Subject: Electric rod actuators for our sorting halls

We run parcel sorting centres and maintain all the equipment in them ourselves. Small gates and clamps are moved by air cylinders today, and we are taking compressed air out of the halls. We need a small electric linear actuator whose rod pushes and pulls in place of those cylinders: about 2,000 a year.

The stroke is 100 mm, the force 80 N either way and the speed 33 mm/s running free. Some units stand upright and lift 8 kg. The gates run on their own slides, so the load is guided. Expect two out-and-back cycles a minute over two shifts. The rod often runs onto a parcel or clamp at full speed, and must then back off under its own power. When the power is cut the load must stay put, on conveyor frames that shake.

With the rod in, it may be at most 350 mm long and 45 mm across, leads apart, and weigh at most 1 kg. The halls are dry and dusty, 5 to 40 °C; IP40 is enough.

Our front brackets are 4 mm plate with a 20 mm hole, and need an M20 x 1.5 thread with its nut. Other stations hold the rear on an M30 x 1.5 thread, for which we have the nuts. The gate is fixed by an M5 screw into the rod. Our drivers give 24 V DC of either polarity, limited to 1.3 A, on M4 studs within 100 mm of the actuator's rear end. We want to be able to add position switches outside later, without opening the unit.

Our fitters repair these at the bench. The motor must come off with ordinary hand tools and leave the rest of the drive undisturbed.

We assume you have the usual machine shop, with sawing, grinding, milling, turning, sheet metal work and assembly, and suppliers for castings, forgings, mouldings, extrusions, springs, gears, coatings, motors and bearings.

---

**What the load asks of the drive**

Lifting 8 kg takes 78 N, so 80 N covers both uses. Staying put without power is the need that shapes the drive. A ball screw is efficient but runs back under load, so it would need a brake, with its length and wiring. I take a trapezoidal screw, Tr8 x 2. Its lead angle is atan(2 / (π x 7)) = 5.2 degrees, so it locks at a friction above about 0.09.

The price is efficiency. At a friction of 0.15 the screw needs 0.070 N m for 80 N, about 36 per cent efficient; at 0.2 it needs 0.085 N m. The speed asks for 33 / 2 x 60, about 1,000 rpm.

**Length against width**

A motor beside the tube would shorten the unit, but a 37 mm motor and a 27.5 mm tube side by side already make 64.5 mm, and 45 is allowed. So everything lies on one axis and I have to save length. The screw runs inside a hollow rod: with the rod in, 97 mm of screw is inside it. A solid rod would need that length again and bring 316 mm to 413, over the limit. The piston's tail also enters a recess in the housing, which saves 11 mm.

The motor is a bought 24 V brushed gear motor with one planetary stage of 3:1, giving 0.09 N m at 0.7 A at its output, and 1,000 rpm without load. Without a reducer, a motor of this size wound for 1,000 rpm would be close to stall at our torque. More reduction is worse in another way. At 3,000 rpm an armature of about 4.5e-6 kg m² holds ½ x 4.5e-6 x 314² = 0.22 J. At 5:1 it would hold (5/3)² as much, 0.6 J, and that energy wedges the screw when the rod hits something.

**Hitting a parcel and getting away again**

With a rigid nut little would give, and the armature's energy would wedge the thread. So the nut floats. It is an acetal hexagon, 12.7 across flats and 16 long, in a broached hexagon of the piston, with a urethane sleeve at each end. Each sleeve is 9 long, fitted at 8.5, and leans on its chamber's wall so that it can't buckle. I estimate a hardest arrival of 300 to 400 N, with the nut shifting 1.6 mm. Both are to be tested. Every piece in the thrust path is sized for 400 N, and the rotating pieces for 0.3 N m.

Backing off after such an arrival should take 0.12 to 0.16 N m. At the driver's limit the motor gives 0.09 x 1.3 / 0.7 = 0.167 N m. That margin is thin.

Two flanged urethane dampers, one in the housing and one in the rod cover, end the stroke. They stand 100.5 mm of travel apart.

**Keeping the rod from turning**

The screw's torque has to reach the body. A keyed or flattened rod would do it, but would need a shaped bearing at the nose. I keep the rod round, in a bought bronze and PTFE bush 14 x 16 x 20, and guide the piston instead. The tube is an extruded and drawn 6063 profile with a 24 mm bore, two flats 22 across and a 3 mm track along each. Two moulded acetal plates run on the flats, with ribs in the tracks. At 0.3 N m each rib bears 0.3 / (2 x 0.0113) = 13 N. A play of 0.1 a side lets the rod turn about 0.5 degrees each way.

The rod is 304 stainless tube, ground to 13.97 with a 9 mm bore. That clears the screw by 0.5 all round and is also the tapping size for the rod end's M10 x 1.

**Thrust stays out of the motor**

Two 5 x 14 x 5 angular contact bearings, back to back, take thrust both ways. A locknut and two ground spacers clamp the inner rings to the screw's shoulder. A threaded holder clamps the outer rings against a 3 mm wall in the housing. At 4 N m it clamps with roughly 4 / (0.2 x 0.020) = 1,000 N, over twice the hardest arrival.

The screw is loaded as a strut at full stroke. With a 5.5 mm root and 135 mm free it buckles at about π² x 206,000 x 45 / 135² = 5,000 N.

The motor drives through a jaw coupling rated at 1.2 N m. Its flange screws into the housing, in the same M20 x 1 bore as the holder but behind it. Spanners on the flange's 32 mm flats and the housing's 26 mm flats take off the motor, and the bearings stay clamped.

**Making 2,000 a year**

The housing, piston, holder and connecting piece are turned from 6061. A cast housing would still need every seat and thread cut. The flange, rod cover, rod end and mounting nut are free-cutting steel, nickel plated against rust. The tube is worth an extrusion die, as its flats and tracks run along the bore. Guide plates and dampers are moulded, 4,000 of each a year. The sliding nut is cut from acetal hexagon bar.

The rod cover is 28.3 across, so your M30 nut, with a bore of about 28.4, slides on from the front once the nose's nut is off. The nose has a 20 mm pilot and 10 mm of thread, which takes the 4 mm bracket and an 8 mm nut. Two arc magnets on the piston work switches through the aluminium tube. Two 22 AWG leads leave the side of the motor cap and end in M4 ring terminals; none crosses a moving joint.

**Putting it together**

Bearings, spacers, locknut, holder and coupling hub go on the screw, and the set goes into the housing from the rear. The piston is filled with its nut and sleeves, closed by the connecting piece and rod, fitted with magnets and guide plates, and wound onto the screw. The tube and cover follow, then the rod end, then the motor. The rod end is as thick as the rod and centred only by its thread, so it mustn't pass through the bush. In service it comes off before the cover, with the rod wound out and held in a soft collet so that no torque reaches the guide plates. The bearing holder needs a tubular key, but changing a motor doesn't.

**Check against the request**

- Stroke 100 mm: met, 100.5 between dampers.
- 80 N and 8 kg: met on paper at the driver's limit, where a friction of 0.2 uses 0.085 of 0.167 N m. The motor's rated 0.09 leaves only 0.005 for bearing and guide drag, so its heating over the duty is to be worked out. To be tested cold.
- 33 mm/s free: to be tested. The bare motor's speed gives 1,000 x 2 / 60 = 33.3, which leaves only 1 per cent for drag. If drag takes more, the motor needs a faster winding, which gives less torque per ampere, so the arrival energy and the torque at 1.3 A must be worked out again.
- Running on and backing off: to be tested. The worst case uses 0.16 of 0.167 N m before bearing drag; if the screw sticks, softer sleeves at the nut must lower the arrival force.
- Holding without power: not met on a shaking frame. With well-greased threads at a friction of 0.05 the load turns the screw back with 0.011 N m, against an estimated 0.018 of motor and bearing drag. On a shaking frame it may creep, and a raised 8 kg can come down on someone's hand. Before release the screw needs a no-back clutch anchored to the housing, which the model that follows doesn't have. It must hold at least 80 x 0.002 / (2π) = 0.0255 N m, the load's torque on a thread without any friction, plus what the frame's shaking adds. Its type, its seat and its drag are still to be worked out. At a friction of 0.2 the motor's rated torque has only 0.005 N m to spare for that drag, which must also be tested against the thin margins in speed and backing off.
- Length and width: met, 316 mm of 350, and 38.1 of 45 over the label. The no-back clutch may add 34 mm at most.
- Mass: met, 0.81 kg of 1, of which the gear motor is 0.34. The clutch may add 0.19 at most.
- IP40: met by the gaps, the widest at the rod being 0.3 mm, where a 1 mm wire must stay out. There is no rod seal, so fine dust and water can get in.
- 5 to 40 °C, and two cycles a minute over two shifts: to be tested. Running takes 6 s in 30, and longer under load; the life of the acetal nut and the brushes isn't proven. Two 8-hour shifts make 1,920 cycles and 3.2 running hours a day; wear and replacement intervals are to be worked out from that before release.
- M20, M30 and M5 threads: met. Leads: met, about 120 mm to the terminals for studs within 100.
- Supply: met, 0.7 A rated against the 1.3 A limit.
- Switches outside: magnets fitted, switching to be tested.
- Motor change by hand tools: met.
- 2,000 a year: the processes suit it, but machine hours and cost are still to be worked out.

The bush and plates have play, so the extended tip can sit an estimated 0.2 to 0.35 mm off the axis. Side loads must stay on your slides.

design.py (build123d, millimetres) builds the pieces and their assembly, and ends with product, the parts list, where each made piece names the folder of its shop programs. Its other words: bodies: what moves as one, the first standing still; joins: how the copies of a body hold; joints: a tree, each at 0 in the pose drawn; flexible: thin and springy; stops: copies that meet at the end of a range; couples: gears, screws, belts and cables; cables: drawn only; order: each copy with the way it comes from, and how far; show: about six seconds of the product at work; stands: false if it is held, hung or bolted down; mounted: what a wall, door or bench holds; carries: the load of its use; yearly: how many are made in a year; spec: the ratings, loads, sizes and flows of such a product; drives: what moves each axis; tools: tool points with their payload; unit: two parts of one bought reducer or screw. Part 1 of 2:

FILE: design.py
"""Electric rod cylinder: 100 mm stroke, 80 N, 33 mm/s, 24 V DC.

A gear motor turns a lead screw; a nut in a non-rotating piston pushes the hollow rod.
Every piece on the cylinder's axis is built along its own z, which points to the rod end.
"""

import math

from build123d import *


STROKE = 100  # +1/0: the dampers stand 0.5 further apart
THRUST, SPEED = 80, 33  # newtons, and mm a second
PEAK_THRUST = 150  # at the driver's current limit, with a friction of 0.2 in the screw
ARRIVAL_THRUST, ARRIVAL_TORQUE = 400, 0.3  # N and N m at most, when the rod meets a stop or a workpiece at full speed
EDGE = 0.3  # broken edge
LEAD_IN = 0.5  # chamfer where one piece enters another
SLIP = 0.04  # comes off a pilot's diameter
FINE = 1  # pitch of the threads that join the pieces; five turns or more engage, and shear at under 20 MPa when tight
MOUNT_PITCH = 1.5  # of the nose thread and the rear mounting thread
RELIEF_W, RELIEF_DROP = 2, 1.6  # relief behind a fine thread, and how far under its diameter
SHORT_RELIEF_W = 1.5

# Gear motor, bought as one unit; z = 0 is its front face
MOTOR_D, MOTOR_L = 37, 66
MOTOR_TORQUE = 0.09  # N m at the output shaft
GEAR_RATIO = 3  # one planetary stage of module 0.4: sun 30, planets 15, ring 60 teeth
SUN_D, PLANET_D, PLANETS = 12, 6, 3  # pitch circles
GEAR_L, GEAR_COVER_T, GEAR_W, GEAR_PLAY = 17, 8, 5, 0.5
CARRIER_D, CARRIER_T, PLANET_PIN_D = 23, 2.5, 2.5
MOTOR_BOSS_D, MOTOR_BOSS_H = 16, 2.5
OUTPUT_D, SHAFT_D, SHAFT_L, SHAFT_FLAT, SHAFT_FLAT_L = 6, 4, 10, 3.5, 6
MOTOR_PCD, MOTOR_SCREWS, MOTOR_SCREW_TURN = 28, 3, -30
MOTOR_TAP_DEPTH = 7
CAN_WALL, CAN_FLOOR = 1.2, 3
STAKE_W, STAKE_L, STAKE_TURN = 1.5, 1, 45  # notches where the can and the sleeve are staked
SLEEVE_D, SLEEVE_L, SLEEVE_BACK = 38, 48, 1
CAP_T, CAP_ROUND = 6, 0.8
CAP_FLOOR, CAP_SPIGOT_L, CAP_BOSS_D = 1.5, 1.5, 11
BRUSH_HOLDER_W, BRUSH_HOLDER_L, BRUSH_HOLDER_ROUND = 8, 13.5, 0.8
SLOT_MOUTH_ROUND, CAP_NOTCH_L = 1.5, 1  # where a brush holder's slot in the can meets the cap
BRUSH_W, BRUSH_L, BRUSH_Z = 4, 7, -57.5
BRUSH_SPRING_D, BRUSH_SPRING_L, BRUSH_GAP = 3, 5, 1.5
TAG_W, TAG_T, TAG_L = 4, 0.5, 4  # solder tag behind each brush
FIELD_T, FIELD_L, FIELD_ARC, FIELD_Z = 5, 27, 130, -37
STACK_D, STACK_L, STACK_SLOTS, STACK_SLOT_W, STACK_SLOT_DEPTH = 23.6, 22, 7, 2, 2
WINDING_D, WINDING_L = 20, 29
COMMUTATOR_D, COMMUTATOR_L = 8, 8
SPINDLE_D, SPINDLE_BUSH_D, SPINDLE_BUSH_L, OUTPUT_BUSH_D = 3, 7, 3, 9
LABEL_L, LABEL_BACK, LABEL_T, LABEL_FROM, LABEL_ARC = 15, 8, 0.1, 46, 60

# Leads and their ring terminals for M4 studs
WIRE_D = 1.5  # 22 AWG
LEAD_HOLE_D, LEAD_PITCH, LEAD_Z = 1.6, 2, -68
EYE_D, EYE_HOLE, EYE_T, EYE_NECK_W, EYE_AT = 6.6, 4.3, 0.7, 3, 16.5
BARREL_D, BARREL_L = 3.2, 5
INSULATOR_D, INSULATOR_L, INSULATOR_WAIST, CRIMP_AT, CRIMP_L = 4.6, 10.5, 3.8, 6, 2.5

# Motor flange
FLANGE_D, FLANGE_T, FLANGE_AF, FLANGE_RIM = 38, 6, 32, 1.5
FLANGE_PILOT_D, FLANGE_PILOT_L, FLANGE_THREAD, FLANGE_THREAD_L = 21, 2.5, 20, 5.5
MOTOR_HOLE_D, MOTOR_CBORE_D, MOTOR_CBORE_DEPTH = 3.6, 6, 3.3  # ISO 273 coarse

# Housing
HOUSING_D, HOUSING_L, HOUSING_AF, HOUSING_FLAT_L = 28, 43, 26, 19.5
REAR_THREAD, REAR_THREAD_L = 30, 14.5
REAR_CREST, REAR_ROOT, ROOT_W, METRIC_FLANK = 29.9, 28.05, 0.25, 30  # ISO 965 6g: pitch diameter 28.92, and 28.93 when anodised
HOUSING_BORE, HOUSING_TAP_L, HOUSING_WALL = 19, 27.5, 3  # the wall stands between the bearings and the end damper

# Spigot with its damper seat, on housing and rod cover
SPIGOT_THREAD, SPIGOT_L, PILOT_D, PILOT_L = 25, 10, 25.2, 2
RECESS_D, FRONT_RECESS_DEPTH, GROOVE_D, GROOVE_W = 20, 3, 21.2, 1.5
END_DAMPER_L, END_DAMPER_BORE, END_DAMPER_PLAY = 5, 15.5, 0.1

# Tube
TUBE_D, TUBE_L = 27.5, 160
TUBE_LINES, TUBE_LINE_W, TUBE_LINE_DEPTH = 3, 0.8, 0.1
TUBE_BORE, TUBE_AF, TRACK_W = 24, 22, 3  # flats, and the track along each, are drawn to H9
TUBE_PILOT_L, TUBE_TAP_L, TUBE_BORED_L, TUBE_RAMP_L = 3, 11, 13, 2

# Rod cover and mounting nut
COVER_D, COVER_L, COVER_AF = 28.3, 12.5, 27  # a nut for the rear thread passes over it
NOSE_THREAD, NOSE_L, NOSE_PILOT_L, NOSE_RELIEF_D, NOSE_BORE = 20, 14, 2.5, 17.9, 14.6
NOSE_CREST, NOSE_ROOT = 19.9, 18.05  # ISO 965 6g: pitch diameter 18.92, and 18.94 when plated
MOUNT_NUT_ROOT, MOUNT_NUT_ROOT_W = 20.1, 0.2  # ISO 965 6H: pitch diameter 19.15, and 19.13 when plated
BUSH_D, BUSH_L, BUSH_PRESS, BUSH_JOINT = 16, 20, 0.05, 0.2
BUSH_LIP = 12  # the bush's seat ends behind the nose thread
BUSH_LEAD_L, BUSH_LEAD_ANGLE = 1, 20  # lead-in of its seat
MOUNT_NUT_AF, MOUNT_NUT_T, MOUNT_NUT_CORNERS, MOUNT_NUT_GAP = 26, 8, 29.6, 3.5
NUT_BEVEL, NUT_LAND = 30, 0.1  # degrees, and how far inside its flats a nut's bevel starts

# Screw bearings, a matched pair of 705A back to back, and their holder
BEARING_BORE, BEARING_D, BEARING_W = 5, 14, 5
INNER_RING_D, OUTER_RING_BORE, CAGE_GAP, CAGE_DEPTH = 7.8, 11.2, 0.2, 0.3
SHOULDER_BORE = 12  # of the two shoulders that clamp the outer rings
HOLDER_LIP, HOLDER_SEAT_L, HOLDER_THREAD_L = 4, 9.5, 6
HOLDER_SLOT_W, HOLDER_SLOT_DEPTH = 4, 2  # for a tubular key that passes over the coupling
SPACER_D, SPACER_BORE, SPACER_L = 7.8, 5.1, 2
LOCKNUT_AF, LOCKNUT_T, LOCKNUT_PITCH = 8, 2.5, 0.5

# Bought jaw coupling, size 7, 14 x 22; its jaws are in mesh before the flange's thread takes
HUB_D, HUB_L, JAW_L, JAW_GAP, JAW_ROUND = 14, 7, 7, 3.4, 1
SPIDER_SPAN, SPIDER_T, SPIDER_PLAY, SPIDER_SQUEEZE = 13, 7, 0.5, 0.2
DRAFT = 1  # degrees

# M3 screws
M3, M3_PITCH, CAP_HEAD_D, CAP_HEAD_H, CAP_KEY, CAP_SCREW_L = 3, 0.5, 5.5, 3, 2.5, 8
SET_KEY, SET_SCREW_L = 1.5, 4

# Rolled lead screw, bought with its end stepped for a fixed bearing, and sliding nut, Tr8 x 2 to ISO 2904
SCREW_D, LEAD, SCREW_ROOT, FLANK = 8, 2, 5.5, 15
SCREW_ROOT_W, NUT_ROOT_W = 0.65, 0.7  # width of the groove's floor, with backlash
SCREW_THREAD_L = 142
LOCK_THREAD_L, LOCK_RELIEF_D, LOCK_RELIEF_W = 4, 4.2, 0.8
JOURNAL_D = BEARING_BORE + 0.004  # k5
NUT_AF, NUT_L, NUT_BORE, NUT_ROOT = 12.7, 16, 6, 8.5

# Nut dampers: urethane springs of 80 Shore A, which give 0.4 mm at the rated thrust and 1.6 at the hardest arrival
NUT_DAMPER_D, NUT_DAMPER_BORE, NUT_DAMPER_L, NUT_DAMPER_FITTED = 15, 9.5, 9, 8.5

# Piston
PISTON_D, TAIL_D, TAIL_L = 21, 19.4, 14  # the tail enters the housing's recess
CHAMBER_D = 15.4  # centres a nut damper, and backs it under load
CLIP_BORE, CLIP_GROOVE_D, CLIP_GROOVE_W, CLIP_LAND = 16, 16.8, 1.1, 1.5  # for DIN 472 16 x 1
CLIP_T, CLIP_B, CLIP_LUG, CLIP_HOLE, CLIP_GAP = 1, 2, 3.8, 1.7, 4.2
REAR_RING_D, REAR_RING_BORE, REAR_RING_T, REAR_RING_PLAY = 15.9, 9, 1.5, 0.2
KEY_AF, KEY_PILOT_D = 13, 13.5  # broached hexagon that keys the nut
PISTON_THREAD, PISTON_RELIEF_D = 18, 18.3
MAGNET_Z, MAGNET_W, MAGNET_BORE, MAGNET_D, MAGNET_ARC, MAGNET_PLAY = 30.5, 4, 18, 22, 120, 0.1
POCKET_Z, POCKET_L, POCKET_AF, POCKET_PLAY = 17.5, 12, 18, 0.2
PEG_HOLE_D, PEG_PRESS, PEG_L, PEG_PITCH = 2.5, 0.08, 2, 6
PLATE_W, RIB_H, RIB_POINT = 9, 0.75, 1
PLATE_PLAY = 0.1  # a side, on the tube's flats and in their tracks: the rod turns 0.5 degrees each way
CONNECTOR_L, CONNECTOR_HEAD_T, CONNECTOR_AF = 11.5, 3.5, 19
CONNECTOR_FLOOR, CONNECTOR_PASSAGE, CONNECTOR_RELIEF_D = 2, 9, 14.3

# Rod and rod end
ROD_D, ROD_PLAY = 14, 0.03  # f7 in its bush
ROD_L, ROD_BORE, ROD_THREAD_L, ROD_TAP_L = 146, 9, 11, 15
PLUG_THREAD, PLUG_L = 10, 12.5
ROD_END_L, ROD_END_AF, ROD_END_FLAT_L = 11, 13, 7
TIP_THREAD, TIP_PITCH, TIP_COUNTERSINK = 5, 0.8, 0.5
TIP_THREAD_L, TIP_DRILL_L, TIP_DRILL_ANGLE = 10, 13, 118

# Sizes that follow from these
GEAR_Z = -GEAR_L + GEAR_PLAY
CAN_BORE = MOTOR_D - 2 * CAN_WALL
TAG_R = COMMUTATOR_D / 2 + BRUSH_L
HOUSING_MOUTH_L = FLANGE_PILOT_L + RELIEF_W
FLANGE_L = FLANGE_T + HOUSING_MOUTH_L + FLANGE_THREAD_L
HOLDER_L = HOLDER_LIP + HOLDER_SEAT_L
REAR_RING_FACE = CLIP_LAND + CLIP_T + REAR_RING_T
KEY_Z = REAR_RING_FACE + NUT_DAMPER_FITTED
KEY_LEAD_L = (CHAMBER_D - KEY_PILOT_D) / 2
CONNECTOR_Z = KEY_Z + NUT_L + NUT_DAMPER_FITTED
PISTON_FLOOR = CONNECTOR_Z - LEAD_IN
PISTON_L = CONNECTOR_Z + CONNECTOR_L - CONNECTOR_HEAD_T
MAGNET_SEAT_D, MAGNET_SEAT_W = MAGNET_BORE - 2 * MAGNET_PLAY, MAGNET_W + 2 * MAGNET_PLAY
PLATE_T = (TUBE_AF - POCKET_AF) / 2 - PLATE_PLAY
BUSH_SEAT_Z = COVER_L + NOSE_L - BUSH_LIP
BUSH_MOUTH_D = BUSH_D + 2 * BUSH_LEAD_L * math.tan(math.radians(BUSH_LEAD_ANGLE))

# Places along the cylinder, from the motor's front face
HOUSING_X = FLANGE_T
TUBE_X = HOUSING_X + HOUSING_L
COVER_X = TUBE_X + TUBE_L
SPIDER_X = SHAFT_L + SPIDER_PLAY
SCREW_X = SPIDER_X + SPIDER_T + SPIDER_PLAY
LOCKNUT_X = SCREW_X + HUB_L + LEAD_IN
BEARING_X = LOCKNUT_X + LOCKNUT_T + SPACER_L
SEAT_X = BEARING_X + 2 * BEARING_W
REAR_DAMPER_X = SEAT_X + HOUSING_WALL
REAR_RECESS_DEPTH = TUBE_X + SPIGOT_L - REAR_DAMPER_X
FRONT_DAMPER_X = COVER_X - SPIGOT_L + FRONT_RECESS_DEPTH
PISTON_X = REAR_DAMPER_X + END_DAMPER_L
NUT_X = PISTON_X + KEY_Z
CONNECTOR_X = PISTON_X + CONNECTOR_Z
ROD_X = CONNECTOR_X + CONNECTOR_FLOOR
ROD_END_X = ROD_X + ROD_L
TIP_X = ROD_END_X + ROD_END_L
TRAVEL = FRONT_DAMPER_X - END_DAMPER_L - CONNECTOR_X - CONNECTOR_L

# Places along the lead screw, from its rear end
JOURNAL_Z = HUB_L + LOCK_THREAD_L + LOCK_RELIEF_W
THREAD_Z = SEAT_X + SPACER_L - SCREW_X
SCREW_L = THREAD_Z + SCREW_THREAD_L

AXIS_Z = SLEEVE_D / 2
MOTOR_TURN, HOUSING_TURN, TUBE_TURN, COVER_TURN, MOUNT_NUT_TURN, ROD_END_TURN = 35, 65, 85, 53, -7, 53
# The mounting nut's turn and gap keep its helix in the nose's; the sliding nut's meets the screw's when the screw stands at this angle
SCREW_TURN = TUBE_TURN + 180 + 360 * ((SCREW_X + THREAD_Z - NUT_X) % LEAD) / LEAD

BLUE_WAY = [(-61, -21.5, 1.5), (-47.5, -27.5, 0.8), (-34, -33.5, 0.8), (-11.5, -39.5, 0.8), (11.5, -44, 0.8), (33, -46.5, 1.3)]
RED_WAY = [(-57, -19.5, 1.5), (-42, -22.5, 0.8), (-28, -28, 0.8), (-7, -35.5, 0.8), (10, -37, 0.8), (34, -35.5, 1.5)]
BLUE_END, BLUE_HEADING, BLUE_ROLL = (46, -46, INSULATOR_D / 2), 12, 0
RED_END, RED_HEADING, RED_ROLL = (51, -37.5, 4), -13, 0

UPRIGHT, HANGING = (Align.CENTER, Align.CENTER, Align.MIN), (Align.CENTER, Align.CENTER, Align.MAX)


def boss(d, z0, z1, mode=Mode.ADD):
    """A round on the axis, from z0 to z1."""
    with Locations((0, 0, min(z0, z1))):
        Cylinder(d / 2, abs(z1 - z0), align=UPRIGHT, mode=mode)


def bore(d, z0, z1):
    """A hole on the axis, from z0 to z1."""
    boss(d, z0, z1, Mode.SUBTRACT)


def taper(d0, z0, d1, z1):
    """A conical hole on the axis, d0 across at z0 and d1 at z1."""
    (z0, d0), (z1, d1) = sorted([(z0, d0), (z1, d1)])
    with Locations((0, 0, z0)):
        Cone(d0 / 2, d1 / 2, z1 - z0, align=UPRIGHT, mode=Mode.SUBTRACT)


def rims(builder, *places):
    """The circular edges at each (diameter, z)."""
    circles = builder.edges().filter_by(GeomType.CIRCLE)
    return [e for e in circles for d, z in places if abs(2 * e.radius - d) < 1e-3 and abs(e.arc_center.Z - z) < 1e-3]


def flats(count, across, z0, z1, width=FLANGE_D, turn=0):
    """Spanner flats from z0 to z1; the first faces +x."""
    with Locations((0, 0, z0)), PolarLocations(across / 2, count, turn):
        Box(width, width, z1 - z0, align=(Align.MIN, Align.CENTER, Align.MIN), mode=Mode.SUBTRACT)


def spigot(z, way, depth):
    """Pilot, relief and M25 x 1 thread that enter the tube from a shoulder at z, with the end damper's seat at that depth."""
    end, thread = z + way * SPIGOT_L, z + way * (PILOT_L + RELIEF_W)
    boss(PILOT_D - SLIP, z, z + way * PILOT_L)
    boss(SPIGOT_THREAD - RELIEF_DROP, z + way * PILOT_L, thread)
    boss(SPIGOT_THREAD, thread, end)
    bore(RECESS_D, end, end - way * depth)
    bore(GROOVE_D, end - way * depth, end - way * (depth - GROOVE_W))


def thread_chamfer(pitch):
    """A male thread starts under its root."""
    return 0.7 * pitch


def tapping_size(d, pitch):
    return d - pitch


def cone_depth(d, angle):
    return d / 2 / math.tan(math.radians(angle / 2))


def hexagon_corners(across):
    return across / math.cos(math.pi / 6)


def groove_turn(floor_d, floor_w, mouth_d, lead=LEAD, flank=FLANK):
    """One right-handed turn of a thread's groove about z, from z = 0."""
    mouth_w = floor_w + abs(mouth_d - floor_d) * math.tan(math.radians(flank))
    with BuildPart() as groove:
        with BuildLine() as path:
            Helix(lead, lead, (floor_d + mouth_d) / 4)
        with BuildSketch(Plane.XZ):
            Polygon((floor_d / 2, -floor_w / 2), (mouth_d / 2, -mouth_w / 2), (mouth_d / 2, mouth_w / 2), (floor_d / 2, floor_w / 2), align=None)
        sweep(path=path.line, is_frenet=True)
    return groove.part


def arc_segment(inner_d, outer_d, length, arc):
    """Part of a ring, about +x, from z = 0."""
    with BuildPart() as segment:
        with BuildSketch(Plane.XZ.rotated((0, 0, -arc / 2))):
            with Locations((inner_d / 2, 0)):
                Rectangle((outer_d - inner_d) / 2, length, align=(Align.MIN, Align.MIN))
        revolve(axis=Axis.Z, revolution_arc=arc)
    return segment.part


def plain_ring(d, hole, length, edge=0):
    with BuildPart() as ring:
        boss(d, 0, length)
        bore(hole, 0, length)
        if edge:
            chamfer(ring.edges().filter_by(GeomType.CIRCLE), edge)
    return ring.part


# ---- Made pieces: the body ----


def make_motor_flange():
    pilot_end, thread_z = FLANGE_T + FLANGE_PILOT_L, FLANGE_L - FLANGE_THREAD_L
    with BuildPart() as flange:
        boss(FLANGE_D, 0, FLANGE_T)  # seats on the housing's end, and is the shoulder of the rear mount
        boss(FLANGE_PILOT_D - SLIP, FLANGE_T, pilot_end)
        boss(FLANGE_THREAD - RELIEF_DROP, pilot_end, thread_z)
        boss(FLANGE_THREAD, thread_z, FLANGE_L)
        bore(MOTOR_BOSS_D, 0, FLANGE_L)  # centres the motor, and houses the coupling
        chamfer(rims(flange, (FLANGE_D, 0), (FLANGE_D, FLANGE_T), (FLANGE_PILOT_D - SLIP, pilot_end), (MOTOR_BOSS_D, FLANGE_L)), EDGE)
        chamfer(rims(flange, (MOTOR_BOSS_D, 0)), LEAD_IN)
        chamfer(rims(flange, (FLANGE_THREAD, FLANGE_L)), thread_chamfer(FINE))
        flats(2, FLANGE_AF, FLANGE_RIM, FLANGE_T)
        with Locations((0, 0, FLANGE_T)), PolarLocations(MOTOR_PCD / 2, MOTOR_SCREWS, MOTOR_SCREW_TURN):
            CounterBoreHole(MOTOR_HOLE_D / 2, MOTOR_CBORE_D / 2, MOTOR_CBORE_DEPTH)
    return flange.part


def make_housing():
    end, seat = HOUSING_L + SPIGOT_L, SEAT_X - HOUSING_X
    with BuildPart() as housing:
        boss(REAR_CREST, 0, REAR_THREAD_L)  # M30 x 1.5, for a rear mounting nut, which is not supplied
        boss(HOUSING_D, REAR_THREAD_L, HOUSING_L)
        spigot(HOUSING_L, 1, REAR_RECESS_DEPTH)
        bore(FLANGE_PILOT_D, 0, HOUSING_MOUTH_L)  # H7
        bore(FLANGE_THREAD, 0, HOUSING_TAP_L)  # takes the bearing holder, and behind it the flange
        bore(HOUSING_BORE, 0, seat)  # H7, for the bearing holder's pilot
        bore(SHOULDER_BORE, seat, end)
        chamfer(rims(housing, (REAR_CREST, 0)), thread_chamfer(MOUNT_PITCH))
        chamfer(rims(housing, (SPIGOT_THREAD, end)), thread_chamfer(FINE))
        chamfer(rims(housing, (HOUSING_D, HOUSING_L), (REAR_CREST, REAR_THREAD_L), (FLANGE_PILOT_D, 0), (RECESS_D, end)), EDGE)
        flats(2, HOUSING_AF, REAR_THREAD_L, REAR_THREAD_L + HOUSING_FLAT_L)
        with Locations(*[(0, 0, turn * MOUNT_PITCH) for turn in range(-1, math.ceil(REAR_THREAD_L / MOUNT_PITCH) + 1)]):
            add(groove_turn(REAR_ROOT, ROOT_W, REAR_THREAD, MOUNT_PITCH, METRIC_FLANK), mode=Mode.SUBTRACT)  # this thread lies bare
    return housing.part


def tube_section():
    """The extruded profile: three fine lines outside, two guide flats inside, each with a track along its middle."""
    with BuildSketch() as hollow:
        Rectangle(TUBE_D, TUBE_AF)
        Rectangle(TRACK_W, TUBE_D)
        Circle(TUBE_BORE / 2, mode=Mode.INTERSECT)
    with BuildSketch() as profile:
        Circle(TUBE_D / 2)
        add(hollow.sketch, mode=Mode.SUBTRACT)
        with PolarLocations(TUBE_D / 2, TUBE_LINES):
            Polygon((-TUBE_LINE_DEPTH, 0), (TUBE_LINE_DEPTH, -TUBE_LINE_W), (TUBE_LINE_DEPTH, TUBE_LINE_W), align=None, mode=Mode.SUBTRACT)
    return profile.sketch


def make_tube():
    with BuildPart() as tube:
        extrude(tube_section(), amount=TUBE_L)
        for end, way in ((0, 1), (TUBE_L, -1)):
            bore(PILOT_D, end, end + way * TUBE_PILOT_L)
            bore(SPIGOT_THREAD, end, end + way * TUBE_TAP_L)
            bore(TUBE_BORE, end, end + way * TUBE_BORED_L)
            taper(TUBE_BORE, end + way * TUBE_BORED_L, TUBE_AF - EDGE, end + way * (TUBE_BORED_L + TUBE_RAMP_L))  # leads the guide plates onto the flats
            taper(PILOT_D + 2 * EDGE, end, PILOT_D, end + way * EDGE)
    return tube.part


def make_rod_cover():
    end, pilot_end, floor = COVER_L + NOSE_L, COVER_L + NOSE_PILOT_L, FRONT_RECESS_DEPTH - SPIGOT_L
    with BuildPart() as cover:
        boss(NOSE_CREST, pilot_end + SHORT_RELIEF_W, end)  # M20 x 1.5
        chamfer(rims(cover, (NOSE_CREST, end)), thread_chamfer(MOUNT_PITCH))
        with Locations(*[(0, 0, end - turn * MOUNT_PITCH) for turn in range(math.ceil(NOSE_L / MOUNT_PITCH))]):
            add(groove_turn(NOSE_ROOT, ROOT_W, NOSE_THREAD, MOUNT_PITCH, METRIC_FLANK), mode=Mode.SUBTRACT)
        boss(NOSE_RELIEF_D, pilot_end, pilot_end + SHORT_RELIEF_W)
        boss(NOSE_THREAD - SLIP, COVER_L, pilot_end)  # for a bracket's hole of 20
        boss(COVER_D, 0, COVER_L)
        spigot(0, -1, FRONT_RECESS_DEPTH)
        bore(BUSH_D, -SPIGOT_L, BUSH_SEAT_Z)  # H7
        bore(NOSE_BORE, BUSH_SEAT_Z, end)
        chamfer(rims(cover, (SPIGOT_THREAD, -SPIGOT_L)), thread_chamfer(FINE))
        taper(BUSH_MOUTH_D, floor, BUSH_D, floor + BUSH_LEAD_L)
        chamfer(rims(cover, (COVER_D, 0), (COVER_D, COVER_L), (NOSE_BORE, end), (RECESS_D, -SPIGOT_L)), EDGE)
        flats(6, COVER_AF, 0, COVER_L)
    return cover.part


def bevel_drop(across, corners):
    return ((corners - across) / 2 + NUT_LAND) * math.tan(math.radians(NUT_BEVEL))


def bevelled_nut(across, corners, height, thread):
    """A hexagon nut whose corners are turned to a diameter and bevelled on both faces."""
    land, drop = across / 2 - NUT_LAND, bevel_drop(across, corners)
    with BuildPart() as nut:
        with BuildSketch(Plane.XZ):
            Polygon((thread / 2, 0), (land, 0), (corners / 2, drop), (corners / 2, height - drop), (land, height), (thread / 2, height), align=None)
        revolve(axis=Axis.Z)
        chamfer(rims(nut, (thread, 0), (thread, height)), EDGE)
        flats(6, across, 0, height)
    return nut.part


def make_mounting_nut():
    core = tapping_size(NOSE_THREAD, MOUNT_PITCH)
    with BuildPart() as nut:
        add(bevelled_nut(MOUNT_NUT_AF, MOUNT_NUT_CORNERS, MOUNT_NUT_T, core))
        for face, way in ((0, 1), (MOUNT_NUT_T, -1)):
            taper(NOSE_THREAD + 2 * EDGE, face, core, face + way * (EDGE + MOUNT_PITCH / 2))
        with Locations(*[(0, 0, MOUNT_NUT_T - turn * MOUNT_PITCH) for turn in range(math.ceil(MOUNT_NUT_T / MOUNT_PITCH) + 1)]):
            add(groove_turn(MOUNT_NUT_ROOT, MOUNT_NUT_ROOT_W, core - EDGE, MOUNT_PITCH, METRIC_FLANK), mode=Mode.SUBTRACT)
    return nut.part


def make_end_damper():
    foot, body = GROOVE_D / 2 - END_DAMPER_PLAY, RECESS_D / 2 - END_DAMPER_PLAY
    lip, hole = GROOVE_W - END_DAMPER_PLAY, END_DAMPER_BORE / 2
    lean = END_DAMPER_L * math.tan(math.radians(DRAFT))
    with BuildPart() as damper:
        with BuildSketch(Plane.XZ):
            Polygon((hole, 0), (body, 0), (foot, lip / 2), (foot, lip), (body, lip), (body - lean, END_DAMPER_L), (hole + lean, END_DAMPER_L), align=None)
        revolve(axis=Axis.Z)
        fillet(damper.edges().group_by(Axis.Z)[-1], EDGE)
    return damper.part


# ---- Made pieces: round the screw's bearings ----


def make_bearing_holder():
    """Screws into the housing until its lip clamps the outer rings to the housing's wall."""
    pilot, pilot_z = HOUSING_BORE - SLIP, HOLDER_THREAD_L + RELIEF_W
    with BuildPart() as holder:
        boss(FLANGE_THREAD, 0, HOLDER_THREAD_L)
        boss(FLANGE_THREAD - RELIEF_DROP, HOLDER_THREAD_L, pilot_z)
        boss(pilot, pilot_z, HOLDER_L)
        bore(SHOULDER_BORE, 0, HOLDER_LIP)
        bore(BEARING_D, HOLDER_LIP, HOLDER_L)  # H7, a push fit
        chamfer(rims(holder, (FLANGE_THREAD, 0)), thread_chamfer(FINE))
        chamfer(rims(holder, (pilot, HOLDER_L), (FLANGE_THREAD, HOLDER_THREAD_L)), LEAD_IN)
        chamfer(rims(holder, (BEARING_D, HOLDER_L), (SHOULDER_BORE, 0)), EDGE)
        Box(HOLDER_SLOT_W, FLANGE_D, HOLDER_SLOT_DEPTH, align=UPRIGHT, mode=Mode.SUBTRACT)
    return holder.part


def make_journal_spacer():
    return plain_ring(SPACER_D, SPACER_BORE, SPACER_L)


# ---- Made pieces: the piston and rod ----


def make_piston():
    key_end = KEY_Z + NUT_L
    with BuildPart() as piston:
        boss(TAIL_D, 0, TAIL_L)
        boss(PISTON_D, TAIL_L, PISTON_L)
        bore(PISTON_D, MAGNET_Z, MAGNET_Z + MAGNET_SEAT_W)
        boss(MAGNET_SEAT_D, MAGNET_Z, MAGNET_Z + MAGNET_SEAT_W)
        bore(CLIP_BORE, 0, REAR_RING_FACE + REAR_RING_PLAY)
        bore(CLIP_GROOVE_D, CLIP_LAND, CLIP_LAND + CLIP_GROOVE_W)
        bore(KEY_PILOT_D, KEY_Z, key_end)
        for mouth, z, way in ((0, KEY_Z, 1), (PISTON_FLOOR, key_end, -1)):
            bore(CHAMBER_D, mouth, z)
            taper(CHAMBER_D, z, KEY_PILOT_D, z + way * KEY_LEAD_L)
        bore(PISTON_RELIEF_D, PISTON_FLOOR, PISTON_FLOOR + SHORT_RELIEF_W)
        bore(PISTON_THREAD, PISTON_FLOOR, PISTON_L)
        chamfer(rims(piston, (TAIL_D, 0), (PISTON_D, TAIL_L), (PISTON_D, PISTON_L), (CLIP_BORE, 0), (PISTON_THREAD, PISTON_L)), EDGE)
        with BuildSketch(Plane.XY.offset(KEY_Z)):
            RegularPolygon(KEY_AF / 2, 6, major_radius=False)
        extrude(amount=NUT_L, mode=Mode.SUBTRACT)
        flats(2, POCKET_AF, POCKET_Z, POCKET_Z + POCKET_L, turn=90)  # pockets for the guide plates
        with BuildSketch(Plane.XZ):
            with Locations((0, POCKET_Z + POCKET_L / 2)), GridLocations(0, PEG_PITCH, 1, 2):
                Circle(PEG_HOLE_D / 2)  # H7
        extrude(amount=PISTON_D / 2, both=True, mode=Mode.SUBTRACT)
    return piston.part


def make_sliding_nut():
    land = NUT_AF / 2 - NUT_LAND
    with BuildPart() as nut:
        with BuildSketch():
            RegularPolygon(NUT_AF / 2, 6, major_radius=False)
        extrude(amount=NUT_L)
        with BuildSketch(Plane.XZ):
            Polygon((0, 0), (land, 0), (land + NUT_L / 2, NUT_L / 2), (land, NUT_L), (0, NUT_L), align=None)
        revolve(axis=Axis.Z, mode=Mode.INTERSECT)  # lead-in on the corners
        bore(NUT_BORE, 0, NUT_L)
        chamfer(rims(nut, (NUT_BORE, 0), (NUT_BORE, NUT_L)), thread_chamfer(LEAD))
        with Locations(*[(0, 0, turn * LEAD) for turn in range(-1, NUT_L // LEAD + 1)]):
            add(groove_turn(NUT_ROOT, NUT_ROOT_W, NUT_BORE - EDGE), mode=Mode.SUBTRACT)
    return nut.part


def make_nut_damper():
    """A thick sleeve that leans on its chamber's wall and swells inward, clear of the screw. It works either way round."""
    body, hole = NUT_DAMPER_D / 2, NUT_DAMPER_BORE / 2
    lean = NUT_DAMPER_L * math.tan(math.radians(DRAFT))
    with BuildPart() as damper:
        with BuildSketch(Plane.XZ):
            Polygon((hole, 0), (body, 0), (body - lean, NUT_DAMPER_L), (hole + lean, NUT_DAMPER_L), align=None)
        revolve(axis=Axis.Z)
        fillet(rims(damper, (2 * (body - lean), NUT_DAMPER_L)), EDGE)  # leads it into the chamber
    return damper.part


def make_rear_ring():
    return plain_ring(REAR_RING_D, REAR_RING_BORE, REAR_RING_T)


def make_connecting_piece():
    head = CONNECTOR_L - CONNECTOR_HEAD_T
    with BuildPart() as connector:
        boss(PISTON_THREAD, 0, head - SHORT_RELIEF_W)
        boss(PISTON_THREAD - RELIEF_DROP, head - SHORT_RELIEF_W, head)
        boss(PISTON_D, head, CONNECTOR_L)
        bore(CONNECTOR_PASSAGE, 0, CONNECTOR_FLOOR)
        bore(ROD_D, CONNECTOR_FLOOR, CONNECTOR_L)  # M14 x 1; the rod bottoms on the floor
        bore(CONNECTOR_RELIEF_D, CONNECTOR_FLOOR, CONNECTOR_FLOOR + SHORT_RELIEF_W)
        chamfer(rims(connector, (PISTON_THREAD, 0)), thread_chamfer(FINE))
        chamfer(rims(connector, (PISTON_D, head), (PISTON_D, CONNECTOR_L), (ROD_D, CONNECTOR_L)), EDGE)
        flats(2, CONNECTOR_AF, head, CONNECTOR_L)
    return connector.part


def make_guide_plate():
    """Lies on z = 0, its length along y. Its face runs on a flat of the tube; its rib, in the track, guides sideways and takes the screw's torque."""
    length = POCKET_L - POCKET_PLAY
    with BuildPart() as plate:
        Box(PLATE_W, length, PLATE_T, align=UPRIGHT)
        chamfer(plate.edges().group_by(Axis.Z)[-1].filter_by(Axis.X), EDGE)
        with BuildSketch(Plane.XY.offset(PLATE_T)) as rib:
            Rectangle(TRACK_W - 2 * PLATE_PLAY, length - 2 * LEAD_IN)
            chamfer(rib.vertices(), RIB_POINT)
        extrude(amount=RIB_H)
        with BuildSketch():
            with GridLocations(0, PEG_PITCH, 1, 2):
                Circle((PEG_HOLE_D + PEG_PRESS) / 2)
        extrude(amount=-PEG_L)
        chamfer(plate.edges().group_by(Axis.Z)[0], EDGE)
    return plate.part


def make_rod():
    with BuildPart() as rod:
        boss(ROD_D, 0, ROD_THREAD_L)  # M14 x 1
        boss(ROD_D - ROD_PLAY, ROD_THREAD_L, ROD_L)
        bore(ROD_BORE, 0, ROD_L)
        bore(PLUG_THREAD, ROD_L - ROD_TAP_L, ROD_L)
        chamfer(rims(rod, (ROD_D, 0)), thread_chamfer(FINE))
        chamfer(rims(rod, (ROD_D - ROD_PLAY, ROD_L), (PLUG_THREAD, ROD_L), (ROD_BORE, 0)), EDGE)
    return rod.part


def make_rod_end():
    drill = tapping_size(TIP_THREAD, TIP_PITCH)
    floor = ROD_END_L - TIP_DRILL_L
    with BuildPart() as plug:
        boss(PLUG_THREAD, -PLUG_L, -SHORT_RELIEF_W)
        boss(PLUG_THREAD - RELIEF_DROP, -SHORT_RELIEF_W, 0)
        boss(ROD_D - ROD_PLAY, 0, ROD_END_L)
        bore(TIP_THREAD, ROD_END_L - TIP_THREAD_L, ROD_END_L)  # M5, for the load
        bore(drill, floor, ROD_END_L)
        taper(drill, floor, 0, floor - cone_depth(drill, TIP_DRILL_ANGLE))
        chamfer(rims(plug, (PLUG_THREAD, -PLUG_L)), thread_chamfer(FINE))
        chamfer(rims(plug, (ROD_D - ROD_PLAY, ROD_END_L)), EDGE)
        chamfer(rims(plug, (TIP_THREAD, ROD_END_L)), TIP_COUNTERSINK)
        flats(6, ROD_END_AF, ROD_END_L - ROD_END_FLAT_L, ROD_END_L)
    return plug.part


# ---- The bought gear motor; the brush holders lie on x, the leads leave along y ----


def make_gear_case():
    with BuildPart() as case:
        boss(MOTOR_D, -GEAR_L, 0)
        boss(MOTOR_BOSS_D - SLIP, 0, MOTOR_BOSS_H)
        chamfer(rims(case, (MOTOR_D, 0), (MOTOR_BOSS_D - SLIP, MOTOR_BOSS_H)), EDGE)
        bore(SUN_D + 2 * PLANET_D + EDGE, -GEAR_L, -GEAR_COVER_T)  # ring gear, teeth
        bore(OUTPUT_BUSH_D, -GEAR_COVER_T, MOTOR_BOSS_H)
        with PolarLocations(MOTOR_PCD / 2, MOTOR_SCREWS, MOTOR_SCREW_TURN):
            Hole(M3 / 2, MOTOR_TAP_DEPTH)
    return case.part


def make_output_bush():
    return plain_ring(OUTPUT_BUSH_D, OUTPUT_D + SLIP, GEAR_COVER_T + MOTOR_BOSS_H)


def make_planet_carrier():
    plate = -GEAR_COVER_T - GEAR_PLAY - CARRIER_T
    with BuildPart() as carrier:
        boss(OUTPUT_D, plate, SHAFT_L - HUB_L)
        boss(SHAFT_D - SLIP / 2, SHAFT_L - HUB_L, SHAFT_L)
        chamfer(rims(carrier, (SHAFT_D - SLIP / 2, SHAFT_L)), EDGE)
        flats(1, 2 * SHAFT_FLAT - SHAFT_D, SHAFT_L - SHAFT_FLAT_L, SHAFT_L)
        boss(CARRIER_D, plate, plate + CARRIER_T)
        with Locations((0, 0, GEAR_Z)), PolarLocations((SUN_D + PLANET_D) / 2, PLANETS):
            Cylinder(PLANET_PIN_D / 2, plate - GEAR_Z, align=UPRIGHT)
            Cylinder((PLANET_D - EDGE) / 2, GEAR_W, align=UPRIGHT)  # planets, teeth
    return carrier.part


def brush_slot():
    """The outline of a brush holder, seen along x."""
    with BuildSketch(Plane.YZ) as slot:
        with Locations((0, -MOTOR_L)):
            Rectangle(BRUSH_HOLDER_W, BRUSH_HOLDER_L, align=(Align.CENTER, Align.MIN))
        fillet(slot.vertices().group_by(Axis.Y)[-1], BRUSH_HOLDER_ROUND)
    return slot.sketch


def make_motor_can():
    with BuildPart() as can:
        boss(MOTOR_D, -MOTOR_L, -GEAR_L)
        bore(CAN_BORE, -MOTOR_L, -GEAR_L - CAN_FLOOR)
        bore(SPINDLE_BUSH_D, -MOTOR_L, -GEAR_L)
        extrude(brush_slot(), amount=MOTOR_D, both=True, mode=Mode.SUBTRACT)
        fillet(can.edges().group_by(Axis.Z)[0].filter_by(Axis.X), SLOT_MOUTH_ROUND)
        with Locations((0, 0, -MOTOR_L)), PolarLocations(MOTOR_D / 2, 4, STAKE_TURN):
            Box(4 * CAN_WALL, STAKE_W, STAKE_L, align=UPRIGHT, mode=Mode.SUBTRACT)
    return can.part


def make_motor_sleeve():
    with BuildPart() as sleeve:
        boss(SLEEVE_D, -SLEEVE_BACK - SLEEVE_L, -SLEEVE_BACK)
        bore(MOTOR_D, -MOTOR_L, 0)
        with Locations((0, 0, -SLEEVE_BACK)), PolarLocations(SLEEVE_D / 2, 2, STAKE_TURN):
            Box(4 * CAN_WALL, STAKE_W, 2 * STAKE_L, mode=Mode.SUBTRACT)
    return sleeve.part


def make_motor_cap():
    back = -MOTOR_L - CAP_T
    with BuildPart() as cap:
        boss(MOTOR_D, back, -MOTOR_L)
        fillet(rims(cap, (MOTOR_D, back)), CAP_ROUND)
        boss(CAN_BORE, -MOTOR_L, -MOTOR_L + CAP_SPIGOT_L)
        bore(CAN_BORE - 2 * CAN_WALL, back + CAP_FLOOR, 0)
        with Locations((0, 0, -MOTOR_L)):
            Box(2 * MOTOR_D, BRUSH_HOLDER_W, BRUSH_HOLDER_L, align=UPRIGHT, mode=Mode.SUBTRACT)
            with PolarLocations(MOTOR_D / 2, 2):
                Box(2 * CAN_WALL, BRUSH_HOLDER_W, CAP_NOTCH_L, align=HANGING, mode=Mode.SUBTRACT)
        boss(CAP_BOSS_D, back, -MOTOR_L)
        bore(SPINDLE_BUSH_D, -MOTOR_L - SPINDLE_BUSH_L, -MOTOR_L)
        with BuildSketch(Plane.XZ.offset(-CAP_BOSS_D)):
            with Locations((0, LEAD_Z)), GridLocations(0, LEAD_PITCH, 1, 2):
                Circle(LEAD_HOLE_D / 2)
        extrude(amount=-MOTOR_D / 2, mode=Mode.SUBTRACT)
    return cap.part


def make_brush_holder():
    inner = COMMUTATOR_D / 2 + BRUSH_GAP
    with BuildPart() as holder:
        extrude(Pos(inner, 0, 0) * brush_slot(), amount=MOTOR_D / 2)
        boss(MOTOR_D, -MOTOR_L, 0, Mode.INTERSECT)
        with Locations((COMMUTATOR_D / 2, 0, BRUSH_Z)):
            Box(BRUSH_L + BRUSH_SPRING_L, BRUSH_W, BRUSH_W, align=(Align.MIN, Align.CENTER, Align.CENTER), mode=Mode.SUBTRACT)
        with Locations((TAG_R, 0, BRUSH_Z)):
            Box(TAG_W, TAG_T, MOTOR_L + BRUSH_Z, align=HANGING, mode=Mode.SUBTRACT)
        with Locations((MOTOR_D / 2, 0, -MOTOR_L)):
            Box(4 * CAN_WALL, STAKE_W, 3 * STAKE_L, mode=Mode.SUBTRACT)  # notch for a screwdriver
            with Locations((0, 0, 2 * STAKE_L)), GridLocations(0, BRUSH_HOLDER_W, 1, 2):
                Box(2 * CAN_WALL, STAKE_W, STAKE_L, mode=Mode.SUBTRACT)  # where the can is staked in
    return holder.part


def make_brush():
    with BuildPart() as brush:
        with Locations((0, 0, BRUSH_Z)):
            Box(COMMUTATOR_D / 2 + BRUSH_L, BRUSH_W, BRUSH_W, align=(Align.MIN, Align.CENTER, Align.CENTER))
        bore(COMMUTATOR_D, -MOTOR_L, 0)
        with BuildSketch(Plane.YZ.offset(COMMUTATOR_D / 2 + BRUSH_L)):
            with Locations((0, BRUSH_Z)):
                Circle(BRUSH_SPRING_D / 2)
        extrude(amount=BRUSH_SPRING_L)  # its spring and pigtail
        with Locations((TAG_R, 0, BRUSH_Z)):
            Box(TAG_W, TAG_T, MOTOR_L + BRUSH_Z + TAG_L, align=HANGING)
    return brush.part


def make_field_magnet():
    return arc_segment(CAN_BORE - 2 * FIELD_T, CAN_BORE, FIELD_L, FIELD_ARC)


def make_spindle_bush():
    return plain_ring(SPINDLE_BUSH_D, SPINDLE_D + SLIP, SPINDLE_BUSH_L)


def make_armature():
    with BuildPart() as armature:
        boss(WINDING_D, FIELD_Z - WINDING_L / 2, FIELD_Z + WINDING_L / 2)
        fillet(armature.edges().filter_by(GeomType.CIRCLE), (WINDING_L - STACK_L) / 2 - LEAD_IN)
        with BuildSketch(Plane.XY.offset(FIELD_Z)):
            Circle(STACK_D / 2)
            with PolarLocations(STACK_D / 2, STACK_SLOTS):
                Rectangle(2 * STACK_SLOT_DEPTH, STACK_SLOT_W, mode=Mode.SUBTRACT)
        extrude(amount=STACK_L / 2, both=True)
        boss(COMMUTATOR_D, BRUSH_Z - COMMUTATOR_L / 2, BRUSH_Z + COMMUTATOR_L / 2)
        boss(SPINDLE_D, -MOTOR_L - SPINDLE_BUSH_L + GEAR_PLAY, GEAR_Z)
        boss(SUN_D, GEAR_Z, GEAR_Z + GEAR_W)  # sun pinion, teeth
    return armature.part


# ---- Other bought parts ----


def make_label():
    return arc_segment(SLEEVE_D, SLEEVE_D + 2 * LABEL_T, LABEL_L, LABEL_ARC)


def make_ring_terminal():
    """The wire enters at the origin, along +x."""
    with BuildPart() as terminal:
        with BuildSketch(Plane.XY.offset(-BARREL_D / 2)):
            with Locations((EYE_AT, 0)):
                Circle(EYE_D / 2)
                Rectangle(EYE_AT - INSULATOR_L, EYE_NECK_W, align=(Align.MAX, Align.CENTER))
                Circle(EYE_HOLE / 2, mode=Mode.SUBTRACT)
        extrude(amount=EYE_T)
        with BuildSketch(Plane.YZ.offset(INSULATOR_L + LEAD_IN)):
            Circle(BARREL_D / 2)
            Circle(BARREL_D / 2 - EYE_T, mode=Mode.SUBTRACT)
        extrude(amount=-BARREL_L)
    return terminal.part


def make_terminal_sleeve():
    with BuildPart() as sleeve:
        with BuildSketch(Plane.YZ):
            Circle(INSULATOR_D / 2)
            Circle(BARREL_D / 2, mode=Mode.SUBTRACT)
        extrude(amount=INSULATOR_L)
        fillet(sleeve.edges().filter_by(GeomType.CIRCLE).group_by(SortBy.RADIUS)[-1], EDGE)
        with Locations(*[(CRIMP_AT + CRIMP_L / 2, 0, side * INSULATOR_WAIST) for side in (-1, 1)]):
            Box(CRIMP_L, INSULATOR_D, INSULATOR_WAIST, mode=Mode.SUBTRACT)  # marks of the crimping jaws
    return sleeve.part


def make_lead_screw():
    lock_z = HUB_L + LOCK_THREAD_L
    with BuildPart() as screw:
        boss(SHAFT_D - SLIP / 2, 0, HUB_L)
        boss(BEARING_BORE, HUB_L, lock_z)  # M5 x 0.5
        boss(LOCK_RELIEF_D, lock_z, JOURNAL_Z)
        boss(JOURNAL_D, JOURNAL_Z, THREAD_Z)  # lies under the thread's root
        boss(SCREW_D, THREAD_Z, SCREW_L)
        chamfer(rims(screw, (SHAFT_D - SLIP / 2, 0), (BEARING_BORE, HUB_L), (JOURNAL_D, JOURNAL_Z)), EDGE)
        chamfer(rims(screw, (SCREW_D, SCREW_L)), thread_chamfer(LEAD))
        flats(1, 2 * SHAFT_FLAT - SHAFT_D, 0, SHAFT_FLAT_L)  # for the hub's set screw
        with Locations(*[(0, 0, THREAD_Z + turn * LEAD) for turn in range(-1, SCREW_THREAD_L // LEAD + 1)]):
            add(groove_turn(SCREW_ROOT, SCREW_ROOT_W, SCREW_D + EDGE), mode=Mode.SUBTRACT)
    return screw.part


def make_coupling_hub():
    with BuildPart() as hub:
        boss(HUB_D, 0, HUB_L + JAW_L)
        chamfer(hub.edges().filter_by(GeomType.CIRCLE), LEAD_IN)
        with BuildSketch(Plane.XY.offset(HUB_L)):
            Circle(HUB_D)
            with PolarLocations((HUB_D + JAW_GAP) / math.sqrt(2), 2, 45, rotate=False):
                RectangleRounded(HUB_D, HUB_D, JAW_ROUND, mode=Mode.SUBTRACT)  # two jaws stay
        extrude(amount=JAW_L, mode=Mode.SUBTRACT)
        bore(SHAFT_D, 0, HUB_L)  # H7
        chamfer(rims(hub, (SHAFT_D, 0)), EDGE)
        with BuildSketch(Plane.YZ):
            with Locations((0, HUB_L / 2)):
                Circle(M3 / 2)
        extrude(amount=HUB_D / 2, mode=Mode.SUBTRACT)  # for the set screw
    return hub.part


def make_coupling_spider():
    with BuildPart() as spider:
        for turn in (0, 90):
            with BuildSketch():
                RectangleRounded(SPIDER_SPAN, JAW_GAP + SPIDER_SQUEEZE, JAW_ROUND, rotation=turn)
            extrude(amount=SPIDER_T, taper=DRAFT)
        fillet(spider.edges().sort_by_distance((0, 0, SPIDER_T / 2)).filter_by(lambda e: e.bounding_box().size.Z > 1)[:4], JAW_ROUND)
    return spider.part


def make_bearing_inner_ring():
    """Angular contact ball bearing 705A."""
    return plain_ring(INNER_RING_D, BEARING_BORE, BEARING_W, EDGE)


def make_bearing_outer_ring():
    with BuildPart() as ring:
        boss(BEARING_D, 0, BEARING_W)
        chamfer(ring.edges().filter_by(GeomType.CIRCLE), EDGE)
        bore(INNER_RING_D + 2 * CAGE_GAP, 0, BEARING_W)
        bore(OUTER_RING_BORE, 0, CAGE_DEPTH)
        bore(OUTER_RING_BORE, BEARING_W - CAGE_DEPTH, BEARING_W)
    return ring.part


def make_locknut():
    return bevelled_nut(LOCKNUT_AF, hexagon_corners(LOCKNUT_AF) - NUT_LAND, LOCKNUT_T, BEARING_BORE)


def make_motor_screw():
    with BuildPart() as screw:
        boss(CAP_HEAD_D, 0, CAP_HEAD_H)
        boss(M3, -CAP_SCREW_L, 0)
        chamfer(rims(screw, (CAP_HEAD_D, CAP_HEAD_H), (M3, -CAP_SCREW_L)), EDGE)
        with BuildSketch(Plane.XY.offset(CAP_HEAD_H)):
            RegularPolygon(CAP_KEY / 2, 6, major_radius=False)
        extrude(amount=-CAP_HEAD_H / 2, mode=Mode.SUBTRACT)
    return screw.part


def make_set_screw():
    with BuildPart() as screw:
        boss(M3, -SET_SCREW_L, 0)
        chamfer(rims(screw, (M3, -SET_SCREW_L)), EDGE)
        with BuildSketch():
            RegularPolygon(SET_KEY / 2, 6, major_radius=False)
        extrude(amount=-SET_KEY, mode=Mode.SUBTRACT)
    return screw.part


def make_circlip():
    outer = CLIP_GROOVE_D / 2
    reach, across = outer - CLIP_LUG + CLIP_HOLE, CLIP_GAP / 2 + CLIP_HOLE  # a plier hole from the middle, and from the gap
    turn = math.asin(across / reach)
    with BuildPart() as clip:
        with BuildSketch() as flat:
            Circle(outer + CLIP_B)
            with Locations((0, -0.2 * CLIP_B)):
                Circle(outer - 0.8 * CLIP_B, mode=Mode.SUBTRACT)  # the ring thins toward its lugs
            with Locations(Location((0, 0, 0), (0, 0, math.degrees(turn)))):
                with Locations((-CLIP_GAP / 4, -outer)):
                    Rectangle(2 * CLIP_HOLE + CLIP_GAP / 2, 2 * CLIP_LUG)
            mirror(about=Plane.YZ)
            Circle(outer, mode=Mode.INTERSECT)
            Rectangle(CLIP_GAP, 2 * outer, align=(Align.CENTER, Align.MAX), mode=Mode.SUBTRACT)
            fillet(flat.vertices(), 0.2 * CLIP_B)
            with Locations(*[(side * across, -reach * math.cos(turn)) for side in (-1, 1)]):
                Circle(CLIP_HOLE / 2, mode=Mode.SUBTRACT)
        extrude(amount=CLIP_T)
    return clip.part


def make_rod_bush():
    """Wrapped bush to ISO 3547, lined with bronze and PTFE, sold oversize. The cylinder breathes between it and the rod."""
    with BuildPart() as bush:
        add(plain_ring(BUSH_D + BUSH_PRESS, ROD_D, BUSH_L, EDGE))
        with Locations((BUSH_D / 2, 0, 0)):
            Box(BUSH_D / 2, BUSH_JOINT, BUSH_L, align=UPRIGHT, mode=Mode.SUBTRACT)
    return bush.part


def make_switch_magnet():
    return arc_segment(MAGNET_BORE, MAGNET_D, MAGNET_W, MAGNET_ARC)

# ---- Assembly ----


def at(x, turn=0):
    """A piece's place on the axis, its z toward the rod end and its x turned from upright."""
    return Pos(x, 0, AXIS_Z) * Rot(turn, 0, 0) * Location(Plane(origin=(0, 0, 0), x_dir=(0, 0, 1), z_dir=(1, 0, 0)))


def on_bench(end, swing, roll):
    return Pos(*end) * Rot(0, 0, swing) * Rot(roll, 0, 0)


def point(place, x, y, z):
    return [round(v, 3) for v in (place * Pos(x, y, z)).position]


def heading(place, x, y, z):
    return [round(v, 4) for v in (place * Pos(x, y, z)).position - place.position]


BACKWARD = Rot(180, 0, 0)
MOTOR = at(0, MOTOR_TURN)
PISTON = at(PISTON_X, TUBE_TURN)
MOTOR_HUB = at(SHAFT_L - HUB_L, SCREW_TURN)
SCREW_HUB = at(SCREW_X + HUB_L, SCREW_TURN) * BACKWARD
SET_SCREW = Pos(SHAFT_FLAT - SHAFT_D / 2 + SET_SCREW_L, 0, HUB_L / 2) * Rot(0, 90, 0)
BLUE_TERMINAL = on_bench(BLUE_END, BLUE_HEADING, BLUE_ROLL)
RED_TERMINAL = on_bench(RED_END, RED_HEADING, RED_ROLL)
MOTOR_HOLES = PolarLocations(MOTOR_PCD / 2, MOTOR_SCREWS, MOTOR_SCREW_TURN).locations
BOTH_SIDES = [Rot(0, 0, 0), Rot(0, 0, 180)]

if __name__ == "__main__":
    brush_holder, brush, field_magnet, spindle_bush = make_brush_holder(), make_brush(), make_field_magnet(), make_spindle_bush()
    terminal, terminal_sleeve, motor_screw, set_screw = make_ring_terminal(), make_terminal_sleeve(), make_motor_screw(), make_set_screw()
    hub, spacer, inner_ring, outer_ring = make_coupling_hub(), make_journal_spacer(), make_bearing_inner_ring(), make_bearing_outer_ring()
    end_damper, nut_damper, guide_plate, switch_magnet = make_end_damper(), make_nut_damper(), make_guide_plate(), make_switch_magnet()
    squeeze = (NUT_DAMPER_L - NUT_DAMPER_FITTED) / 2
    assembly = Compound(children=[
        at(HOUSING_X, HOUSING_TURN) * make_housing(),  # Housing-1
        at(TUBE_X, TUBE_TURN) * make_tube(),  # Tube-1
        at(COVER_X, COVER_TURN) * make_rod_cover(),  # Rod cover-1
        at(COVER_X + BUSH_SEAT_Z - BUSH_L, TUBE_TURN) * make_rod_bush(),  # Rod bush-1
        at(COVER_X + COVER_L + MOUNT_NUT_GAP, MOUNT_NUT_TURN) * make_mounting_nut(),  # Mounting nut-1
        at(REAR_DAMPER_X) * end_damper,  # End damper-1
        at(FRONT_DAMPER_X) * BACKWARD * end_damper,  # End damper-2
        MOTOR * make_motor_flange(),  # Motor flange-1
        *[MOTOR * hole * Pos(0, 0, FLANGE_T - MOTOR_CBORE_DEPTH) * motor_screw for hole in MOTOR_HOLES],  # Motor screw
        MOTOR * make_gear_case(),  # Gear case-1
        at(-GEAR_COVER_T) * make_output_bush(),  # Output bush-1
        at(0, SCREW_TURN) * make_planet_carrier(),  # Planet carrier-1
        MOTOR * make_motor_can(),  # Motor can-1
        MOTOR * make_motor_sleeve(),  # Motor sleeve-1
        MOTOR * make_motor_cap(),  # Motor cap-1
        MOTOR * make_armature(),  # Armature-1
        *[MOTOR * side * brush_holder for side in BOTH_SIDES],  # Brush holder
        *[MOTOR * side * brush for side in BOTH_SIDES],  # Brush
        *[at(FIELD_Z - FIELD_L / 2, MOTOR_TURN) * side * field_magnet for side in BOTH_SIDES],  # Field magnet
        *[at(x - SPINDLE_BUSH_L) * spindle_bush for x in (-GEAR_L, -MOTOR_L)],  # Spindle bush
        at(-LABEL_BACK - LABEL_L, MOTOR_TURN + LABEL_FROM + LABEL_ARC / 2) * make_label(),  # Label-1
        *[place * terminal for place in (BLUE_TERMINAL, RED_TERMINAL)],  # Ring terminal
        *[place * terminal_sleeve for place in (BLUE_TERMINAL, RED_TERMINAL)],  # Terminal sleeve
        *[place * hub for place in (MOTOR_HUB, SCREW_HUB)],  # Coupling hub
        *[place * SET_SCREW * set_screw for place in (MOTOR_HUB, SCREW_HUB)],  # Set screw
        at(SPIDER_X, SCREW_TURN) * make_coupling_spider(),  # Coupling spider-1
        at(SCREW_X, SCREW_TURN) * make_lead_screw(),  # Lead screw-1
        at(LOCKNUT_X) * make_locknut(),  # Locknut-1
        *[at(x) * spacer for x in (BEARING_X - SPACER_L, SEAT_X)],  # Journal spacer
        *[at(BEARING_X + k * BEARING_W) * inner_ring for k in range(2)],  # Bearing inner ring
        *[at(BEARING_X + k * BEARING_W) * outer_ring for k in range(2)],  # Bearing outer ring
        at(BEARING_X - HOLDER_LIP) * make_bearing_holder(),  # Bearing holder-1
        PISTON * make_piston(),  # Piston-1
        PISTON * Pos(0, 0, CLIP_LAND) * make_circlip(),  # Circlip-1
        PISTON * Pos(0, 0, CLIP_LAND + CLIP_T) * make_rear_ring(),  # Rear ring-1
        at(PISTON_X + REAR_RING_FACE - squeeze) * nut_damper,  # Nut damper-1
        at(CONNECTOR_X + squeeze) * BACKWARD * nut_damper,  # Nut damper-2
        at(NUT_X, TUBE_TURN) * make_sliding_nut(),  # Sliding nut-1
        *[PISTON * side * Pos(0, 0, MAGNET_Z + MAGNET_PLAY) * switch_magnet for side in BOTH_SIDES],  # Switch magnet
        *[PISTON * side * Pos(0, POCKET_AF / 2, POCKET_Z + POCKET_L / 2) * Rot(-90, 0, 0) * guide_plate for side in BOTH_SIDES],  # Guide plate
        at(CONNECTOR_X, TUBE_TURN) * make_connecting_piece(),  # Connecting piece-1
        at(ROD_X) * make_rod(),  # Rod-1
        at(ROD_END_X, ROD_END_TURN) * make_rod_end(),  # Rod end-1
    ])


def thread(male, d, pitch, z0, z1, x=0, y=0):
    return {"male": male, "d": d, "pitch": pitch, "from": [x, y, z0], "to": [x, y, z1]}


def made(folder, material, finish, *threads):
    return {"folder": folder, "material": material, "finish": finish, **({"threads": list(threads)} if threads else {})}


def motor_part(material, finish, grams, **more):
    return {"bought": GEAR_MOTOR, "material": material, "finish": finish, "grams": grams, **more}


def lead(colour, side, way, terminal):
    """From a brush's solder tag, out through the cap and along the bench into its terminal."""
    z, out = LEAD_Z - side * LEAD_PITCH / 2, heading(MOTOR, 0, 1, 0)
    through = [["body", point(MOTOR, side * TAG_R, 0, z), out]]
    through += [["body", point(MOTOR, 0, y, z), out] for y in (CAN_BORE / 2 - 2 * CAN_WALL, MOTOR_D / 2 + LEAD_IN)]
    stops = [through[-1][1], *way, point(terminal, 0, 0, 0)]
    through += [["body", list(here), [b - a for a, b in zip(before, after)]] for before, here, after in zip(stops, stops[1:], stops[2:])]
    through += [["body", point(terminal, x, 0, 0), heading(terminal, 1, 0, 0)] for x in (0, INSULATOR_L)]
    return {"d": WIRE_D, "finish": colour, "through": through}


def put(*copies, way=None, travel=None, **more):
    return {"put": list(copies), **({"from": way, "travel": travel} if way else {}), **more}


ALUMINIUM, STEEL, URETHANE = "aluminium 6061-T6", "free-cutting steel 11SMnPb30", "TPU"
PLATED, ANODISED = "#c4b8aa nickel", "silver anodised aluminium"
GEAR_MOTOR = "planetary gear motor 38 mm, brushed, 24 V DC 17 W, 3:1, 1000 rpm, 0.09 N m at 0.7 A"
BEARING = "angular contact ball bearing 705A, 5 x 14 x 5, of a matched pair"
TERMINAL = "crimp ring terminal M4, narrow, red, 0.3-1.5 mm2"
MOTOR_COPIES = ["Gear case-1", "Output bush-1", "Planet carrier-1", "Motor can-1", "Motor sleeve-1", "Motor cap-1", "Armature-1", "Brush holder-1", "Brush holder-2",
                "Brush-1", "Brush-2", "Field magnet-1", "Field magnet-2", "Spindle bush-1", "Spindle bush-2"]
FRONT, REAR, UP = [1, 0, 0], [-1, 0, 0], [0, 0, 1]

product = {
    "name": "Electric rod cylinder, 100 mm stroke, 80 N, 24 V DC",
    "yearly": 2000,
    "pieces": {
        "Housing": made("housing", ALUMINIUM, ANODISED, thread(True, REAR_THREAD, MOUNT_PITCH, 0, REAR_THREAD_L), thread(False, FLANGE_THREAD, FINE, HOUSING_MOUTH_L, HOUSING_TAP_L),
                        thread(True, SPIGOT_THREAD, FINE, HOUSING_L + PILOT_L + RELIEF_W, HOUSING_L + SPIGOT_L)),
